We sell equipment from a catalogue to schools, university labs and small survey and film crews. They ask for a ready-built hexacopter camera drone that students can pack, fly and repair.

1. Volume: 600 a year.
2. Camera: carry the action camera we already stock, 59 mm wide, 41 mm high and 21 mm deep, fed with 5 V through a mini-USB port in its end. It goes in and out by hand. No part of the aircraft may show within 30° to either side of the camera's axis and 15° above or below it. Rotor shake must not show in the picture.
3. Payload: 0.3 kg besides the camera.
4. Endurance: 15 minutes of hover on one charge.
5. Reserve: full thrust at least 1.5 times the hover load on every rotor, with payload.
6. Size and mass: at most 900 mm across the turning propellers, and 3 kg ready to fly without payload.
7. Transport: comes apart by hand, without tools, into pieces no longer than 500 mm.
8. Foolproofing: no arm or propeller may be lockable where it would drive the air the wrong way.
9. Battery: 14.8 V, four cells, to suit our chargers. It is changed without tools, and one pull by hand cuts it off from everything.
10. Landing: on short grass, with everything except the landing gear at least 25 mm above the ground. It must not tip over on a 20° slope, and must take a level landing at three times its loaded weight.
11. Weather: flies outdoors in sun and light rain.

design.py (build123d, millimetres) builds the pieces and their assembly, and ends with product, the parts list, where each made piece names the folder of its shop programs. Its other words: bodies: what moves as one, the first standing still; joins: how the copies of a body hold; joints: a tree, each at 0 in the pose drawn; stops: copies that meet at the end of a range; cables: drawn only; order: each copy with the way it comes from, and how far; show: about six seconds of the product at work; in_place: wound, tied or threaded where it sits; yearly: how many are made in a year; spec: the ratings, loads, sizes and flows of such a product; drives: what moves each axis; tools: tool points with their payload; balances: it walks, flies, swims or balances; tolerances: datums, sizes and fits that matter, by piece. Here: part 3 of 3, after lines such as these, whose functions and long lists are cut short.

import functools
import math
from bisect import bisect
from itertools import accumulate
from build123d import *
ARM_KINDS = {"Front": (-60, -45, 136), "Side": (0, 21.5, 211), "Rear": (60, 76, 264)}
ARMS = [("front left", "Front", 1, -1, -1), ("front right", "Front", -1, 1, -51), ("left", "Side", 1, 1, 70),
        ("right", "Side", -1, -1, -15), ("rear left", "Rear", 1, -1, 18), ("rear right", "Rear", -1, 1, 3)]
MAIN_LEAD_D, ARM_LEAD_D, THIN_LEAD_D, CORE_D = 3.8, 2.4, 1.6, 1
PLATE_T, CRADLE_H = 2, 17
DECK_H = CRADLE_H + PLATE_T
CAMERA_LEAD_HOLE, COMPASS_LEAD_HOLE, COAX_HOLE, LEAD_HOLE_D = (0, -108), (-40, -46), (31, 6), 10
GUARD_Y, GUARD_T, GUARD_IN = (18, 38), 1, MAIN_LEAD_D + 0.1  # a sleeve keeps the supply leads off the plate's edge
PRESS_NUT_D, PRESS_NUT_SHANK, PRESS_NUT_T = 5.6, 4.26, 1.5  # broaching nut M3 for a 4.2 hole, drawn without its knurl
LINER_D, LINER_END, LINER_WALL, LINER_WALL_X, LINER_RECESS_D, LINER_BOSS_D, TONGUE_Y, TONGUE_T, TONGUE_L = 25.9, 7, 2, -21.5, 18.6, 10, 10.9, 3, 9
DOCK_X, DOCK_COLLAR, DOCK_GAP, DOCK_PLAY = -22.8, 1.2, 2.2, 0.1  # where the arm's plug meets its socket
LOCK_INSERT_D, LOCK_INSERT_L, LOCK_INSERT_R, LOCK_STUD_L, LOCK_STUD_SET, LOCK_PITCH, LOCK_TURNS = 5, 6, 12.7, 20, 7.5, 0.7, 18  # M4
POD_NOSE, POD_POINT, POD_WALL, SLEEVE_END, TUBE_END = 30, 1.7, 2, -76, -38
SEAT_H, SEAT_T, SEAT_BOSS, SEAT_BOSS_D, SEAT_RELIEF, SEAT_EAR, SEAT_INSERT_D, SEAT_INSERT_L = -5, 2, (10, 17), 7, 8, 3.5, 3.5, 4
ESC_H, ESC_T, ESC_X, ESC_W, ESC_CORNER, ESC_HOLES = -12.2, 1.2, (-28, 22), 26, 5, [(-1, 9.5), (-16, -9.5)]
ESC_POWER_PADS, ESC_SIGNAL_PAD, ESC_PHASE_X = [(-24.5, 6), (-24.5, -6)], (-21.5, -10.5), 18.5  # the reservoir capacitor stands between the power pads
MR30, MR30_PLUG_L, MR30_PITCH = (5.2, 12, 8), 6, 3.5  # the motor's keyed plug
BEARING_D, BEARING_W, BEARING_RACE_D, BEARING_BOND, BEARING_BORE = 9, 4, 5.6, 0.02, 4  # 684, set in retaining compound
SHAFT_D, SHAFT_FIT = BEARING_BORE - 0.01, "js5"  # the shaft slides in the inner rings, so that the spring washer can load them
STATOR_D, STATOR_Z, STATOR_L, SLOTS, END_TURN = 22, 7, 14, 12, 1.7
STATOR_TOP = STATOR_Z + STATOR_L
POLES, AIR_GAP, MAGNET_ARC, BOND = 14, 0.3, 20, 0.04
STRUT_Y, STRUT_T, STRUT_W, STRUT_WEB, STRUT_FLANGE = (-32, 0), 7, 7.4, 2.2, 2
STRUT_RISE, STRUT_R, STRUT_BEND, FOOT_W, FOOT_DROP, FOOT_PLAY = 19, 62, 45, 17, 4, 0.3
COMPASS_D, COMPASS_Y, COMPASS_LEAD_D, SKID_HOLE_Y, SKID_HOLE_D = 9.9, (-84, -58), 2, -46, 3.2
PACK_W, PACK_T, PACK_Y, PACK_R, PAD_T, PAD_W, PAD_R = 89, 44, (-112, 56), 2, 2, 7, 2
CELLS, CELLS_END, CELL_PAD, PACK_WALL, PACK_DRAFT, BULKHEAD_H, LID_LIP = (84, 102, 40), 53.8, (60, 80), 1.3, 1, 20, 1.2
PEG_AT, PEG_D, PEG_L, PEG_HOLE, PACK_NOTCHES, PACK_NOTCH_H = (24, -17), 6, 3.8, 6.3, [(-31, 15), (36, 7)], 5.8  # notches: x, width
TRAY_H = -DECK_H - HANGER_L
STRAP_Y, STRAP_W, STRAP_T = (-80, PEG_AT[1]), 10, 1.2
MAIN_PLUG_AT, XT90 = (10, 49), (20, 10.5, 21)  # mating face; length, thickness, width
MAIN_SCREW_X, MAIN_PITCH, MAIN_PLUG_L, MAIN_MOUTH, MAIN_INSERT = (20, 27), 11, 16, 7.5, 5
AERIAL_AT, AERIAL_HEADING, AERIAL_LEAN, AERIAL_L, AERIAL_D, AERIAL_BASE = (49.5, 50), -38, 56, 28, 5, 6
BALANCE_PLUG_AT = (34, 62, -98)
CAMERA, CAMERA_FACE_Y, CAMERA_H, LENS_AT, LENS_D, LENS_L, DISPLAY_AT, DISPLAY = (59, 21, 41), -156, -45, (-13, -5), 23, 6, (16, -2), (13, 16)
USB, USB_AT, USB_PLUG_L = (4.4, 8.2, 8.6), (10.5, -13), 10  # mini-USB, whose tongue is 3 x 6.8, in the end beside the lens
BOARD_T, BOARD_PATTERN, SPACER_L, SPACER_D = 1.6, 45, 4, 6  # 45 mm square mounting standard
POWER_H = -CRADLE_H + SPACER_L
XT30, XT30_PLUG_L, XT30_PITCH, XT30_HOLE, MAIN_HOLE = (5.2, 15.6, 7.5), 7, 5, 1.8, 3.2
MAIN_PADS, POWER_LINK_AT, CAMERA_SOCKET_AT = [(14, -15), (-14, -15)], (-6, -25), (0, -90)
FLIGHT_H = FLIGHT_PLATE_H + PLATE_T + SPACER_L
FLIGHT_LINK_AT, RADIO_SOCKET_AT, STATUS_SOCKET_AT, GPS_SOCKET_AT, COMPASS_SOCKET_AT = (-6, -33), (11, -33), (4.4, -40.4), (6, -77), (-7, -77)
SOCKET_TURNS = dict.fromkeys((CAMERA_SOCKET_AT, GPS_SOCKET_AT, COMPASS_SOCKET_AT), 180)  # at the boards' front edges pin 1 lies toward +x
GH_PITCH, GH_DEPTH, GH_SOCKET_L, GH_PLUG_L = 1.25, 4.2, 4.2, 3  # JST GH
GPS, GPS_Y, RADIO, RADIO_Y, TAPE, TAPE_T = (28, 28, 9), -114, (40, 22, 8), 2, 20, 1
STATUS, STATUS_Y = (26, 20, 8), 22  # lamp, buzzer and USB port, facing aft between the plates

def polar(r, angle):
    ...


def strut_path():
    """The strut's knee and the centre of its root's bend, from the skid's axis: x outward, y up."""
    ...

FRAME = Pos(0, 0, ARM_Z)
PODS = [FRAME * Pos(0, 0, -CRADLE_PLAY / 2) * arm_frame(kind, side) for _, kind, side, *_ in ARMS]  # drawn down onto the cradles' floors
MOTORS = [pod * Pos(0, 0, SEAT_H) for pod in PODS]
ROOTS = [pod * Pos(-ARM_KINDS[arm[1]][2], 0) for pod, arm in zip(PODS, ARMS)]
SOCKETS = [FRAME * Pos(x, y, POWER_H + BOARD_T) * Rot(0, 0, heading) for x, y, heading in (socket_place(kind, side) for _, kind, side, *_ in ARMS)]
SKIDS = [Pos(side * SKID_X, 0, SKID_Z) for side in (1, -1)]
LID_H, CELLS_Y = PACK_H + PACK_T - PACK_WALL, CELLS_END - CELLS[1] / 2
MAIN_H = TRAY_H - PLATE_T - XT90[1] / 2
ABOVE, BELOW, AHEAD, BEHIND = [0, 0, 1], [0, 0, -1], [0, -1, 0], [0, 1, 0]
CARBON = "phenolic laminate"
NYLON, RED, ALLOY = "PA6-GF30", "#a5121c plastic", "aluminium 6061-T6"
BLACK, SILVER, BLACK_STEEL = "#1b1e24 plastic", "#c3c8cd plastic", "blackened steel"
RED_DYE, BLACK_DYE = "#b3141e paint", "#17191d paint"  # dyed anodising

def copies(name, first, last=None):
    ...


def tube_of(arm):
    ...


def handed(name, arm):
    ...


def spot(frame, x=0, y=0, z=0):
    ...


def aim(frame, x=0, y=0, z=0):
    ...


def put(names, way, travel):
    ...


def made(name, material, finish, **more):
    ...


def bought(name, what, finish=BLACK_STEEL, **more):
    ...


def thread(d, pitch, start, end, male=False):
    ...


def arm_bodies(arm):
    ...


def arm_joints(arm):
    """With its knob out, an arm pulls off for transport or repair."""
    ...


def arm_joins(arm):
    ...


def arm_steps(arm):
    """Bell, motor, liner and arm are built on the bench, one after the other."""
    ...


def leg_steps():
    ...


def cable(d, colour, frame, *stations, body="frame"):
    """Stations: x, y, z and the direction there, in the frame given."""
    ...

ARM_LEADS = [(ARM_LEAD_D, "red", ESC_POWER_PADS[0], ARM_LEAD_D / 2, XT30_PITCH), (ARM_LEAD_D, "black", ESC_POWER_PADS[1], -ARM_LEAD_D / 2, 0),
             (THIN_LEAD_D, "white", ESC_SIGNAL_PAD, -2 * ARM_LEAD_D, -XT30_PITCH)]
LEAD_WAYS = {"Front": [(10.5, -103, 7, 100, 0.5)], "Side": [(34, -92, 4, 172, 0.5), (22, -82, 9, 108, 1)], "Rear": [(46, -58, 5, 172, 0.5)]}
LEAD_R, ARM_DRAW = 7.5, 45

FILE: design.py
def arm_lead(arm, d, colour, pad, in_tube, pin):
    """From the speed controller through the tube to the root plug."""
    lock, spin = ARM_KINDS[ARMS[arm][1]][2], ARMS[arm][3]
    return cable(d, colour, PODS[arm], (*pad, ESC_H + ESC_T + d / 2, -1, 0, 0.1), (TUBE_END + 1, in_tube * 1.5, -5.5, -1, 0, 0.4), (SLEEVE_END, in_tube, 0, -1, 0, 0),
                 (LINER_END - lock, in_tube, 0, -1, 0, 0), (DOCK_X + XT30_PLUG_L - lock, 0, spin * pin, -1, 0, 0), body=f"{ARMS[arm][0]} arm")


def dock_lead(arm, d, colour, pin):
    _, kind, side, spin, _ = ARMS[arm]
    lead = cable(d, colour, ROOTS[arm], (DOCK_X - XT30[2], 0, spin * pin, -1, 0, 0))
    for x, y, h, heading, twist in LEAD_WAYS[kind]:
        station = FRAME * Pos(side * x, y, h) * Rot(0, 0, heading if side > 0 else 180 - heading)
        lead["through"] += cable(d, colour, station, (0, -pin * twist, spin * pin * (1 - twist), 1, 0, 0.2))["through"]
    top = XT30[2] + XT30_PLUG_L
    lead["through"] += cable(d, colour, SOCKETS[arm], (-LEAD_R, -pin, top + LEAD_R, 1, 0, 0), (0, -pin, top, 0, 0, -1))["through"]
    return lead


def phase_lead(arm, k):
    """From the winding, out through a scallop of the base and round the bell to the motor's plug."""
    step, pin, top = k * ARM_LEAD_D, k * MR30_PITCH, ESC_H + ESC_T + MR30[2] + MR30_PLUG_L
    return cable(ARM_LEAD_D, "black", PODS[arm], (step, 8.6, SEAT_H + STATOR_Z - END_TURN, 0, 0.8, -0.6), (step, 14, SEAT_H + 3.2, 0, 1, 0),
                 (step + 7.5, 21.5 - step / 8, 1 + step / 4, 1, 0, 0.6), (16.5 - step / 3, pin + LEAD_R + 1, top + LEAD_R, 0.3, -1, 0.1),
                 (ESC_PHASE_X, pin, top, 0, 0, -1), body=f"{ARMS[arm][0]} arm")


PACK_LEAD_H = LID_H - (LID_LIP + PACK_NOTCH_H) / 2


def pack_lead(colour, way):
    """Out of the case's rear wall and round the tray's tail into the plug; way 1 is the rear contact."""
    x, y = MAIN_PLUG_AT[0] - MAIN_PLUG_L, MAIN_PLUG_AT[1] + way * MAIN_PITCH / 2
    return cable(MAIN_LEAD_D, colour, FRAME, (PACK_NOTCHES[0][0] + 4 * way, CELLS_END, PACK_LEAD_H, 0, 1, 0), (2 * way - 36, 69 + way, PACK_LEAD_H - 15, -0.1, 0, -1),
                 (way - 37, 66 + 2 * way, TRAY_H + 7, 0, -0.3, -1), (-23, 55 + 6 * way, MAIN_H - 2.5, 1, -0.6, -0.15), (x, y, MAIN_H, 1, 0, 0))


def supply_leads():
    """From the socket up the pack's flank, in between the plates and through the guard to the power board."""
    (x, y), half, r, foot = (MAIN_PLUG_AT[0] + XT90[0], MAIN_PLUG_AT[1]), MAIN_PITCH / 2, MAIN_LEAD_D / 2, POWER_H + BOARD_T + MAIN_LEAD_D / 2
    ways = {1: [(45, 58, MAIN_H + 4, 1, 0.5, 0.7), (53, 63, -88, 0.1, 0, 1), (48, 54, -36, -0.5, 0.1, 1), (20, 54, -15, -1, -0.2, 0.15)],
            -1: [(46, 39, MAIN_H - 3, 1, -0.4, -0.1), (60, 33, -100, 0, 0, 1), (52, 44, -36, -0.3, 0.5, 1), (19, 58, -11.5, -1, -0.1, 0)]}
    guarded = [[(way * r, end, GUARD_T + GUARD_IN / 2 - CRADLE_H, 0, -1, 0) for end in GUARD_Y[::-1]] for way in (1, -1)]
    return [cable(MAIN_LEAD_D, colour, FRAME, (x, y + way * half, MAIN_H, 1, 0, 0), *ways[way], *ends,
                  (pad[0] - 2 * way, pad[1] + 9, foot + 0.3, 0.4 * way, -1, 0.1), (*pad, foot, 0.1 * way, -1, -0.1))
            for colour, way, pad, ends in zip(("red", "black"), (1, -1), MAIN_PADS, guarded)]


def aerial_lead(side):
    (x, y), (out, back) = COAX_HOLE, AERIAL_AT
    return cable(1.2, "dark grey", FRAME, (side * RADIO[0] / 2, y, DECK_H + 6, side, 0, 0), (side * x, y, DECK_H - 1, 0, 0.1, -1), (side * 38, 26, 7, side * 0.3, 1, -0.3),
                 (side * 45, 41, -22, side * 0.1, 0.25, -1), (side * (out - 1), back, -62, 0, 0.1, -1), (side * (out - 1), back + 1, TRAY_H + AERIAL_BASE + 3, 0, 0, -1))


def balance_lead(k):
    (x, y, h), notch = BALANCE_PLUG_AT, PACK_NOTCHES[1][0]
    return cable(THIN_LEAD_D, "black", FRAME, (notch + 2 * k, CELLS_END, PACK_LEAD_H, 0, 1, 0), (notch + 2 * k, PACK_Y[1] + 6, PACK_LEAD_H - 8, 0, 0, -1),
                 (x + 2 * k, y, h, 0, 0, -1))


def camera_lead():
    """Slack enough to pass no shaking to the camera."""
    x, y, h = -CAMERA[0] / 2 - USB_PLUG_L, CAMERA_FACE_Y + USB_AT[0], CAMERA_H + USB_AT[1]
    return cable(ARM_LEAD_D, "black", FRAME, (*CAMERA_SOCKET_AT, POWER_PLUG_H, 0, 0, 1), (0, CAMERA_SOCKET_AT[1] - 8.5, POWER_PLUG_H + 8.5, 0, -1, 0),
                 (*CAMERA_LEAD_HOLE, -DECK_H + 1, 0, 0, -1), (-14, -104, -36, -1, 0.2, -0.3), (-40, -116, -47, -0.5, -1, -0.3), (x - 8, y + 8, h, 0, -1, 0), (x, y, h, 1, 0, 0))


def compass_lead():
    """Out of the right skid, glued into the front strut's groove, and through both plates; its plug is fitted last."""
    r, (knee, _), (x, y) = 3.1 * COMPASS_LEAD_D, strut_path(), COMPASS_SOCKET_AT
    groove, slope = STRUT_Y[0] - (STRUT_WEB + COMPASS_LEAD_D) / 2 - 0.1, polar(1, 90 - STRUT_BEND)
    shin = [(STRUT_R - polar(STRUT_R, angle)[0], groove, STRUT_RISE + polar(STRUT_R, angle)[1], polar(1, angle)[1], 0, polar(1, angle)[0]) for angle in (10, STRUT_BEND)]
    thigh = [(run * slope[0] - knee[0], groove - out, knee[1] + run * slope[1], slope[0], -out / 8, slope[1]) for run, out in ((25, 0), (42, 4))]
    lead = cable(COMPASS_LEAD_D, "black", SKIDS[1], (0, COMPASS_Y[1], 0, 0, 1, 0), (0, SKID_HOLE_Y - r, 0, 0, 1, 0), (0, SKID_HOLE_Y, r, 0, 0, 1), *shin, *thigh)
    lead["through"] += cable(COMPASS_LEAD_D, "black", FRAME, (*COMPASS_LEAD_HOLE, -DECK_H + 1, 0, 0, 1), (-38, -62, 2, 0.1, -1, 0.5), (-25, -86, 14, 1, -0.7, 0),
                             (x - 3, y - 2 * r - 1, DECK_H + 4, 0.2, 0, 1), (x, y - 2 * r - 1, FLIGHT_PLUG_H, 0, 0, 1), (x, y - r - 0.5, FLIGHT_PLUG_H + r + 0.5, 0, 1, 0),
                             (x, y, FLIGHT_PLUG_H, 0, 0, -1))["through"]
    return lead


def ribbon(cores, *stations):
    """Cores side by side at the signal plugs' pitch: the first red, on pin 1 of the socket where they start, the last black."""
    colours, turn = ["red", *["grey"] * (cores - 2), "black"], SOCKET_TURNS.get(stations[0][:2], 0)
    return [cable(CORE_D, colour, FRAME * Pos(*polar(GH_PITCH * (k - (cores - 1) / 2), turn)), *stations) for k, colour in enumerate(colours)]


POWER_PLUG_H, FLIGHT_PLUG_H = (h + BOARD_T + GH_SOCKET_L + GH_PLUG_L for h in (POWER_H, FLIGHT_H))
SIX = range(len(ARMS))
BROACHING_NUT = {"what": "broaching nut M3 with knurled shank", "finish": BLACK_STEEL, "grams": 0.3, "threads": [thread(3, 0.5, (0, 0, -PRESS_NUT_T), (0, 0, PRESS_NUT_T))]}
CAMERA_UNIT = "action camera 59 x 41 x 21, 5 V 3 W"

product = {
    "name": "Hexacopter camera drone",
    "yearly": 600,
    "pieces": {
        **made("Bottom plate", CARBON, BLACK), **made("Top plate", CARBON, BLACK), **made("Tray", CARBON, BLACK), **made("Controller plate", "stainless steel 304", "stainless steel"),
        **made("Front arm", CARBON, BLACK), **made("Side arm", CARBON, BLACK), **made("Rear arm", CARBON, BLACK), **made("Skid", CARBON, BLACK),
        **made("Cradle half", NYLON, BLACK), **made("Root liner", NYLON, BLACK), **made("Pod bowl", NYLON, BLACK), **made("Pod cap", NYLON, BLACK),
        **made("Propeller CCW", NYLON, BLACK), **made("Propeller CW", NYLON, BLACK), **made("Leg strut", NYLON, BLACK),
        **made("Canopy", "ASA", RED), **made("Chin", "ASA", RED), **made("Camera holder", "PA12", BLACK), **made("Camera bracket", "PA12", BLACK),
        **made("Pack case", "ABS V0", SILVER), **made("Pack lid", "ABS V0", SILVER), **made("Pack pad", "foam", "black foam"),

        **made("Lock knob", ALLOY, RED_DYE), **made("Canopy post", ALLOY, BLACK_DYE), **made("Hanger post", ALLOY, BLACK_DYE),
        **made("Leg beam", ALLOY, BLACK_DYE), **made("Motor seat", "aluminium 5052-H32", BLACK_DYE),
        **made("Motor base", ALLOY, "aluminium"), **made("Bell cap", ALLOY, "aluminium"),
        **made("Propeller adapter CCW", "aluminium 7075-T6", "aluminium"), **made("Propeller adapter CW", "aluminium 7075-T6", "aluminium"),
        **made("Flux ring", "mild steel S235", "nickel"), **made("Motor shaft", "stainless steel 420", "stainless steel"),
        **made("Speed controller", "FR4", "green plastic"), **made("Power board", "FR4", "black plastic"), **made("Flight controller", "FR4", "green plastic"),
        **bought("Stator core", "wound brushless motor stator 2214, 12 slots, 800 rpm/V, 14.8 V 180 W", "steel", material="electrical steel M270-35A", grams=17),
        **bought("Stator winding", "wound brushless motor stator 2214, 12 slots, 800 rpm/V, 14.8 V 180 W", "copper", material="copper", grams=10),
        **bought("Magnet", "neodymium arc magnet N42SH 14 x 4.3 x 1.7", "nickel", grams=0.8),
        **bought("Bearing outer ring", "BEARING 684", "steel"), **bought("Bearing inner ring", "BEARING 684", "steel"),
        **bought("Shim", "brass shim washer 4 x 5.6 x 0.3", "brass", material="brass C260", grams=0.03), **bought("E-clip", "DIN6799 3.2"),
        **bought("Bearing spring", "curved spring washer 4.2 x 8 x 0.12, 1 high when free", "steel", material="spring steel", grams=0.03, flexible=True),
        **bought("Grub screw", "ISO4026 M2.5x6"), **bought("Adapter screw", "ISO4762 M2x6", "stainless steel"), **bought("Motor screw", "ISO7380 M3x6"),
        **bought("Propeller seat", "stainless shim washer 7 x 13 x 1", "stainless steel", material="stainless steel 304", grams=0.7), **bought("Propeller washer", "ISO7089 M5", "stainless steel"), **bought("Propeller nut", "ISO7040 M5", "stainless steel"),
        **bought("Seat screw", "ISO7380 M2.5x6"), **bought("Seat insert", "INSERT M2.5x4", "brass"), **bought("Controller screw", "TAPPING 2.2x6.5", "zinc steel"),
        **bought("Nose screw", "TAPPING 2.2x9.5"), **bought("Chin screw", "TAPPING 2.2x9.5"), **bought("Bracket screw", "ISO7380 M3x8"),
        **bought("Cradle nut", **BROACHING_NUT), **bought("Bracket nut", **BROACHING_NUT),
        **bought("Board standoff", "broaching standoff M3 x 4 with knurled shank", "stainless steel", grams=0.6, threads=[thread(3, 0.5, (0, 0, -PRESS_NUT_T), (0, 0, SPACER_L))]),
        **bought("Lock insert", "INSERT M4x6", "brass"),
        **bought("Arm key", "hardened steel dowel pin 3 x 8", "steel", grams=0.4),
        **bought("Lock stud", "stud M4 x 20 with nylon locking patch", "stainless steel", grams=1.6, threads=[thread(4, LOCK_PITCH, (0, 0, 0), (0, 0, LOCK_STUD_L), True)]),
        **bought("Skid cap", "rubber end cap for 12 mm tube", "black rubber", material="rubber EPDM", grams=1.1),
        **bought("Lead guard", "silicone sleeving 6 x 1, cut to 20", "black rubber", material="silicone", grams=0.6),
        **bought("Grommet", "split push-in rubber grommet, bore 5, for a 10 mm hole in 2 mm sheet", "black rubber", material="rubber EPDM", grams=0.4),
        **bought("Cable tie", "cable tie 2.5 x 100", BLACK, material="PA6", grams=0.2), **bought("Camera plug", "mini-USB plug", BLACK, grams=1.5),
        **bought("Sleeve screw", "ISO4762 M2.5x16"), **bought("Sleeve nut", "ISO10511 M2.5"), **bought("Cradle screw", "ISO4762 M3x40"),
        **bought("Canopy screw", "ISO7380 M3x6"), **bought("Beam screw", "ISO7380 M3x8"), **bought("Strut screw", "ISO7380 M4x16"),
        **bought("Skid screw", "ISO4762 M2x20"), **bought("Skid nut", "ISO10511 M2"), **bought("Hanger screw", "ISO7380 M2.5x6"), **bought("Socket screw", "ISO7380 M2.5x6"),
        **bought("Aerial nut", "ISO4035 M4"), **bought("Standoff screw", "ISO7380 M3x6"), **bought("Board screw", "ISO7380 M3x12"), **bought("Board nut", "ISO10511 M3"),
        **bought("Board spacer", "nylon spacer 3.2 x 6 x 4", "white plastic", material="PA6", grams=0.1),
        **bought("Damper", "hollow silicone damping ball 12 x 8, 30 Shore, for 6 mm holes in 2 mm sheet", "black rubber", material="silicone", grams=0.6),
        **bought("Battery pack", "lithium polymer battery pack 4S 14.8 V 8 Ah 15C, 102 x 84 x 40, with 40 mm balance lead", "dark grey plastic", grams=680),
        **bought("Cell pad", "self-adhesive foam 60 x 80 x 2", "black foam", material="foam", grams=0.8),
        **bought("Camera cushion", "self-adhesive foam 24 x 6 x 2", "black foam", material="foam", grams=0.03),
        **bought("Pack strap", "hook-and-loop strap 10 x 350", "black fabric", material="fabric", grams=3),
        **bought("Main socket", "XT90 panel socket 90 A with threaded inserts", BLACK, grams=9,
                 threads=[thread(2.5, 0.45, (XT90[1] / 2, 0, XT90[0] + MAIN_PLUG_AT[0] - x), (XT90[1] / 2 - MAIN_INSERT, 0, XT90[0] + MAIN_PLUG_AT[0] - x)) for x in MAIN_SCREW_X]),
        **bought("Main plug", "XT90 plug 90 A", BLACK, grams=7), **bought("Balance plug", "JST-XH plug, 5 pins", "white plastic", grams=0.5),
        **bought("Arm socket", "XT30 (2+2) board socket 15 A", "yellow plastic", grams=1.3), **bought("Arm plug", "XT30 (2+2) plug 15 A", "yellow plastic", grams=1.3),
        **bought("Dock socket", "XT30 (2+2) panel socket 15 A", "yellow plastic", grams=1.5), **bought("Root plug", "XT30 (2+2) panel plug 15 A", "yellow plastic", grams=1.5),
        **bought("Motor socket", "MR30 board socket, 3 poles, 15 A", "yellow plastic", grams=1), **bought("Motor plug", "MR30 plug, 3 poles, 15 A", "yellow plastic", grams=1),
        **bought("Link socket", "JST-GH socket, 10 pins", "white plastic", grams=0.4), **bought("Link plug", "JST-GH plug, 10 pins", "white plastic", grams=0.3),
        **bought("Status socket", "JST-GH socket, 6 pins", "white plastic", grams=0.3), **bought("Status plug", "JST-GH plug, 6 pins", "white plastic", grams=0.2),
        **bought("Signal socket", "JST-GH socket, 4 pins", "white plastic", grams=0.2), **bought("Signal plug", "JST-GH plug, 4 pins", "white plastic", grams=0.2),
        **bought("Aerial", "2.4 GHz stub aerial with knuckle, M4 stud and coax lead", BLACK, grams=3, threads=[thread(4, 0.7, (0, 0, 0), (0, 0, -5), True)]),
        **bought("Satellite receiver", "GNSS receiver with patch aerial 5 V 0.3 W", "#b9a58a plastic", grams=12),
        **bought("Compass", "potted three-axis compass module, I2C, 5 V 0.02 W", BLACK, grams=3),
        **bought("Status unit", "status module with lamp, buzzer and USB port 5 V 0.3 W", BLACK, grams=5),
        **bought("Radio receiver", "2.4 GHz diversity radio receiver 5 V 0.5 W", BLACK, grams=10),
        **bought("Foam tape", "double-sided foam tape 20 x 20 x 1", "grey foam", material="foam", grams=0.1),
        **bought("Camera", CAMERA_UNIT, "#c9c9c6 plastic", grams=65.8), **bought("Camera lens", CAMERA_UNIT, "#12151c plastic", grams=7),
        **bought("Camera display", CAMERA_UNIT, "#4a4c42 plastic", grams=1), **bought("Camera button", CAMERA_UNIT, BLACK, grams=0.2),
    },
    "bodies": {"frame": ["Bottom plate-1"], **{name: body for arm in SIX for name, body in arm_bodies(arm).items()}},
    # Screws in metal that have no nylon-insert nut go in with medium thread-locking compound; no join names it
    "joins": [
        *(join for arm in SIX for join in arm_joins(arm)),
        *([f"Skid cap-{k + 1}", f"Skid-{k // 2 + 1}", "press"] for k in range(4)), ["Compass-1", "Skid-2", "glue"],
        *([pad_copy, "Tray-1", "glue"] for pad_copy in copies("Pack pad", 1, 2)), ["Pack lid-1", "Pack case-1", "glue"], ["Cell pad-1", "Pack lid-1", "glue"],
        *([strap_copy, held, "tie"] for strap_copy in copies("Pack strap", 1, 2) for held in ("Tray-1", "Pack case-1")),  # closed by hook and loop
        ["Cable tie-1", "Bottom plate-1", "tie"], ["Cable tie-1", "Lead guard-1", "tie"],
        *([nut_copy, "Bottom plate-1", "press"] for nut_copy in (*copies("Cradle nut", 1, 12), *copies("Bracket nut", 1, 2), *copies("Board standoff", 1, 4))),
        ["Camera-1", "Camera holder-1", "snap"], *([cushion_copy, "Camera holder-1", "glue"] for cushion_copy in copies("Camera cushion", 1, 3)),
        ["Link socket-1", "Power board-1", "solder"], ["Signal socket-1", "Power board-1", "solder"],
        *([socket_copy, "Flight controller-1", "solder"] for socket_copy in ("Link socket-2", "Status socket-1", *copies("Signal socket", 2, 4))),
        *([f"{kind} plug-{n + 1}", f"{kind} socket-{n + 1}", "press"] for kind, count in (("Main", 1), ("Link", 2), ("Signal", 4), ("Status", 1)) for n in range(count)),
        ["Camera plug-1", "Camera-1", "press"],
        *([tape_copy, "Top plate-1", "glue"] for tape_copy in copies("Foam tape", 1, 3)),
        ["Satellite receiver-1", "Foam tape-1", "glue"], ["Radio receiver-1", "Foam tape-2", "glue"], ["Status unit-1", "Foam tape-3", "glue"],
    ],
    "joints": [joint for arm in SIX for joint in arm_joints(arm)],
    "stops": [{"joint": f"{ARMS[arm][0]} arm", "at": 0, "between": [tube_of(arm), f"Cradle half-{arm + 1}"]} for arm in SIX],
    # Direct drive: 0.012 N m an ampere, 12 A at full throttle, 8600 rpm, 9.3 N; hover takes 4.4 N and 0.065 N m at 5900 rpm
    "drives": [{"joint": f"{ARMS[arm][0]} rotor", "by": [f"Stator core-{arm + 1}", f"Magnet-{arm * POLES + 1}"], "rated": 0.1, "peak": 0.14, "speed": 8600 * 6, "brake": False} for arm in SIX],
    "tools": [{"on": "Tray-1", "at": spot(FRAME, 0, STRAP_Y[1], TRAY_H - PLATE_T), "payload_kg": 0.3}],
    "balances": True,
    "tolerances": {"Motor shaft": {"features": [{"at": [0, SHAFT_D / 2, STATOR_TOP - BEARING_W / 2], "size": SHAFT_FIT}]}},
    # Rails. 14.8 V, 25 A in hover, 72 A peak: pack, 12 AWG leads, XT90, shunt and planes of the power board, six 15 A fuses and XT30 (12 A peak each), docks, 16 AWG pairs, speed controllers.
    #        Each speed controller has a polymer reservoir at its inlet, which carries its ripple and damps the leads when the pack or an arm is plugged in.
    #        5 V, 1 A: fuse and step-down converter on the power board, for the flight controller and, through that, receivers, compass and status unit.
    #        5 V, 1 A: a second fuse and converter, for the camera alone, so that no fault of the camera reaches the flight controller.
    #        3.3 V: a regulator on the flight controller (0.2 A) and on each speed controller (20 mA).
    # Each motor: three 16 AWG phase leads and a keyed plug from the six transistors of its speed controller, which senses the idle phase; there is no encoder and no brake.
    # Each speed controller: throttle from the flight controller, by the link ribbon, the power board, the dock and the arm's signal pair.
    # Gyroscope, accelerometer and barometer sit on the flight controller; pack voltage and current reach it by the link ribbon.
    # Satellite receiver and compass: a four-way lead each. Radio receiver: four-way lead, and a coax to each aerial. Status unit: six-way lead. Camera: 5 V lead.
    # Stop: the transmitter's switch disarms all six drives, a lost signal or a low pack lands the aircraft; pulling the XT90 cuts everything off.
    "cables": [
        *(arm_lead(arm, *lead) for arm in SIX for lead in ARM_LEADS), *(dock_lead(arm, d, colour, pin) for arm in SIX for d, colour, _, _, pin in ARM_LEADS),
        *(phase_lead(arm, k) for arm in SIX for k in (-1, 0, 1)),
        pack_lead("red", 1), pack_lead("black", -1), *supply_leads(),
        balance_lead(1), balance_lead(-1), aerial_lead(1), aerial_lead(-1), camera_lead(), compass_lead(),
        *ribbon(10, (*FLIGHT_LINK_AT, FLIGHT_PLUG_H, 0, 0, 1), (FLIGHT_LINK_AT[0], FLIGHT_LINK_AT[1] + 4, FLIGHT_PLUG_H + 4, 0, 1, 0),
                (*POWER_LINK_AT, FLIGHT_PLUG_H, 0, 0, -1), (*POWER_LINK_AT, POWER_PLUG_H, 0, 0, -1)),
        *ribbon(4, (*RADIO_SOCKET_AT, FLIGHT_PLUG_H, 0, 0, 1), (RADIO_SOCKET_AT[0], RADIO_SOCKET_AT[1] + 4, FLIGHT_PLUG_H + 3.6, 0, 1, 0),
                (RADIO_SOCKET_AT[0], -21, 33, 0, 0.4, -1), (RADIO_SOCKET_AT[0], RADIO_Y - RADIO[1] / 2, DECK_H + 5, 0, 1, 0)),
        *ribbon(4, (*GPS_SOCKET_AT, FLIGHT_PLUG_H, 0, 0, 1), (GPS_SOCKET_AT[0], GPS_SOCKET_AT[1] - 4, FLIGHT_PLUG_H + 4, 0, -1, 0),
                (GPS_SOCKET_AT[0], -89, 33, 0, -0.3, -1), (GPS_SOCKET_AT[0], GPS_Y + GPS[1] / 2, DECK_H + 4, 0, -1, 0)),
        *ribbon(6, (*STATUS_SOCKET_AT, FLIGHT_PLUG_H, 0, 0, 1), *((STATUS_SOCKET_AT[0], *way) for way in (
            (STATUS_SOCKET_AT[1] + 4, FLIGHT_PLUG_H + 4, 0, 1, 0), (-24, FLIGHT_PLUG_H - 2, 0, 0, -1), (-23, DECK_H, 0, 0, -1),
            (-15, CRADLE_H - 5, 0, 1, 0), (STATUS_Y - STATUS[1] / 2, CRADLE_H - 5, 0, 1, 0)))),
    ],
    "order": [
        *(group for arm in SIX for group in arm_steps(arm)),
        {"group": "power board", "steps": [{"put": ["Power board-1"]}, put([*copies("Arm socket", 1, 6), "Link socket-1", "Signal socket-1"], ABOVE, 10)]},
        {"group": "flight controller", "steps": [
            {"put": ["Flight controller-1"]}, put(["Link socket-2", "Status socket-1", *copies("Signal socket", 2, 4)], ABOVE, 10), put(copies("Board spacer", 1, 4), BELOW, 10),
            put("Controller plate-1", BELOW, 10), put(copies("Board screw", 1, 4), BELOW, 15), put(copies("Board nut", 1, 4), ABOVE, 10), put(copies("Damper", 1, 4), BELOW, 10)]},
        {"group": "deck", "steps": [
            {"put": ["Top plate-1"]}, put([*copies("Canopy post", 1, 4), *copies("Grommet", 3, 4), *copies("Foam tape", 1, 2)], ABOVE, 10),
            put([*copies("Canopy screw", 1, 4), "Foam tape-3"], BELOW, 10), put("Status unit-1", BELOW, 10), put("@flight controller", ABOVE, 20),
            put(["Satellite receiver-1", "Radio receiver-1"], ABOVE, 25)]},
        {"group": "camera mount", "steps": [
            {"put": ["Camera holder-1"]}, put(copies("Damper", 5, 8), BEHIND, 10), put(copies("Camera cushion", 1, 2), AHEAD, 30),
            {"put": ["Camera cushion-3"], "path": [[0, 0, -5], [0, -30, 0]]}, put("Camera bracket-1", BEHIND, 10)]},
        {"group": "tray", "steps": [{"put": ["Tray-1"]}, put([*copies("Pack pad", 1, 2), *copies("Aerial", 1, 2)], ABOVE, 10), put(copies("Aerial nut", 1, 2), BELOW, 10)]},
        {"group": "lid", "steps": [{"put": ["Pack lid-1"]}, put("Cell pad-1", BELOW, 10)]},
        {"group": "pack", "steps": [{"put": ["Pack case-1"]}, put("Battery pack-1", ABOVE, 50), put("@lid", ABOVE, 10)]},
        # The frame is built from above on its pins and press nuts; the power board comes with the supply leads and their socket soldered on
        {"put": ["Bottom plate-1"]},
        put(copies("Cradle nut", 1, 12), BELOW, 10), put([*copies("Bracket nut", 1, 2), *copies("Board standoff", 1, 4), *copies("Grommet", 1, 2)], ABOVE, 10),
        put(["Leg beam-1", *copies("Hanger post", 1, 4)], BELOW, 15), put([*copies("Beam screw", 1, 4), *copies("Hanger screw", 1, 4)], ABOVE, 15),
        put("@power board", ABOVE, 20), put([*copies("Standoff screw", 1, 4), "Lead guard-1"], ABOVE, 20), {"put": ["Cable tie-1"], "in_place": "tied"},
        put(copies("Cradle half", 1, 6), ABOVE, 20), put(copies("Dock socket", 1, 6), ABOVE, 20), put(copies("Cradle half", 7, 12), ABOVE, 20), put(copies("Arm key", 1, 6), ABOVE, 10),
        put([*copies("Arm plug", 1, 6), "Link plug-1", "Signal plug-1"], ABOVE, 40),
        put("@deck", ABOVE, 30), put(copies("Cradle screw", 1, 12), ABOVE, 50), put("Chin-1", AHEAD, 30), put(copies("Chin screw", 1, 2), ABOVE, 15),
        *leg_steps(), put(["Link plug-2", "Status plug-1", *copies("Signal plug", 2, 4)], ABOVE, 10),
        put("@camera mount", BELOW, 15), put(copies("Bracket screw", 1, 2), BELOW, 50),
        put("@tray", BELOW, 50), put([*copies("Hanger screw", 5, 8), "Main socket-1"], BELOW, 12), put(copies("Socket screw", 1, 2), ABOVE, 10),
        put("Canopy-1", ABOVE, 60), put(copies("Canopy screw", 5, 8), ABOVE, 20),
        # Arms, pack and camera go on by hand
        *(step for arm in SIX for step in (put(f"@{ARMS[arm][0]} arm", aim(ROOTS[arm], 1), 60), put(f"@{ARMS[arm][0]} knob", BELOW, 15))),
        {"put": ["@pack"], "path": [[0, 0, 5], [0, 200, 0]]}, {"put": copies("Pack strap", 1, 2), "in_place": "wound"}, put("Balance plug-1", BEHIND, 10),
        put(["Camera-1", "Camera lens-1", "Camera display-1", "Camera button-1"], AHEAD, 50), put("Camera plug-1", [-1, 0, 0], 12),
        put(copies("Propeller seat", 1, 6), ABOVE, 25), put([handed("Propeller", arm) for arm in SIX], ABOVE, 25),
        put(copies("Propeller washer", 1, 6), ABOVE, 15), put(copies("Propeller nut", 1, 6), ABOVE, 15),
        put("Main plug-1", [-1, 0, 0], 15),
    ],
    "show": [{"move": {f"{name} rotor": spin * (turns + yaw * spin + pitch * {"Front": -1, "Side": 0, "Rear": 1}[kind]) * 360 for name, kind, _, spin, _ in ARMS}, "seconds": seconds, "steady": True}
             for turns, yaw, pitch, seconds in ((0.5, 0, 0, 1), (3, 0, 0, 1.3), (6, 0.75, 0, 1.3), (9, 0.75, 0.75, 1.3), (12, 0.75, 0.75, 1.3))],
    "spec": {"grams": 2400, "volts": 14.8, "watts": 370, "run_hours": 0.25,
             "loads": [{"on": f"Motor seat-{arm + 1}", "newtons": 9.3, "way": ABOVE, "at": spot(MOTORS[arm])} for arm in (0, 2, 4)]},
}
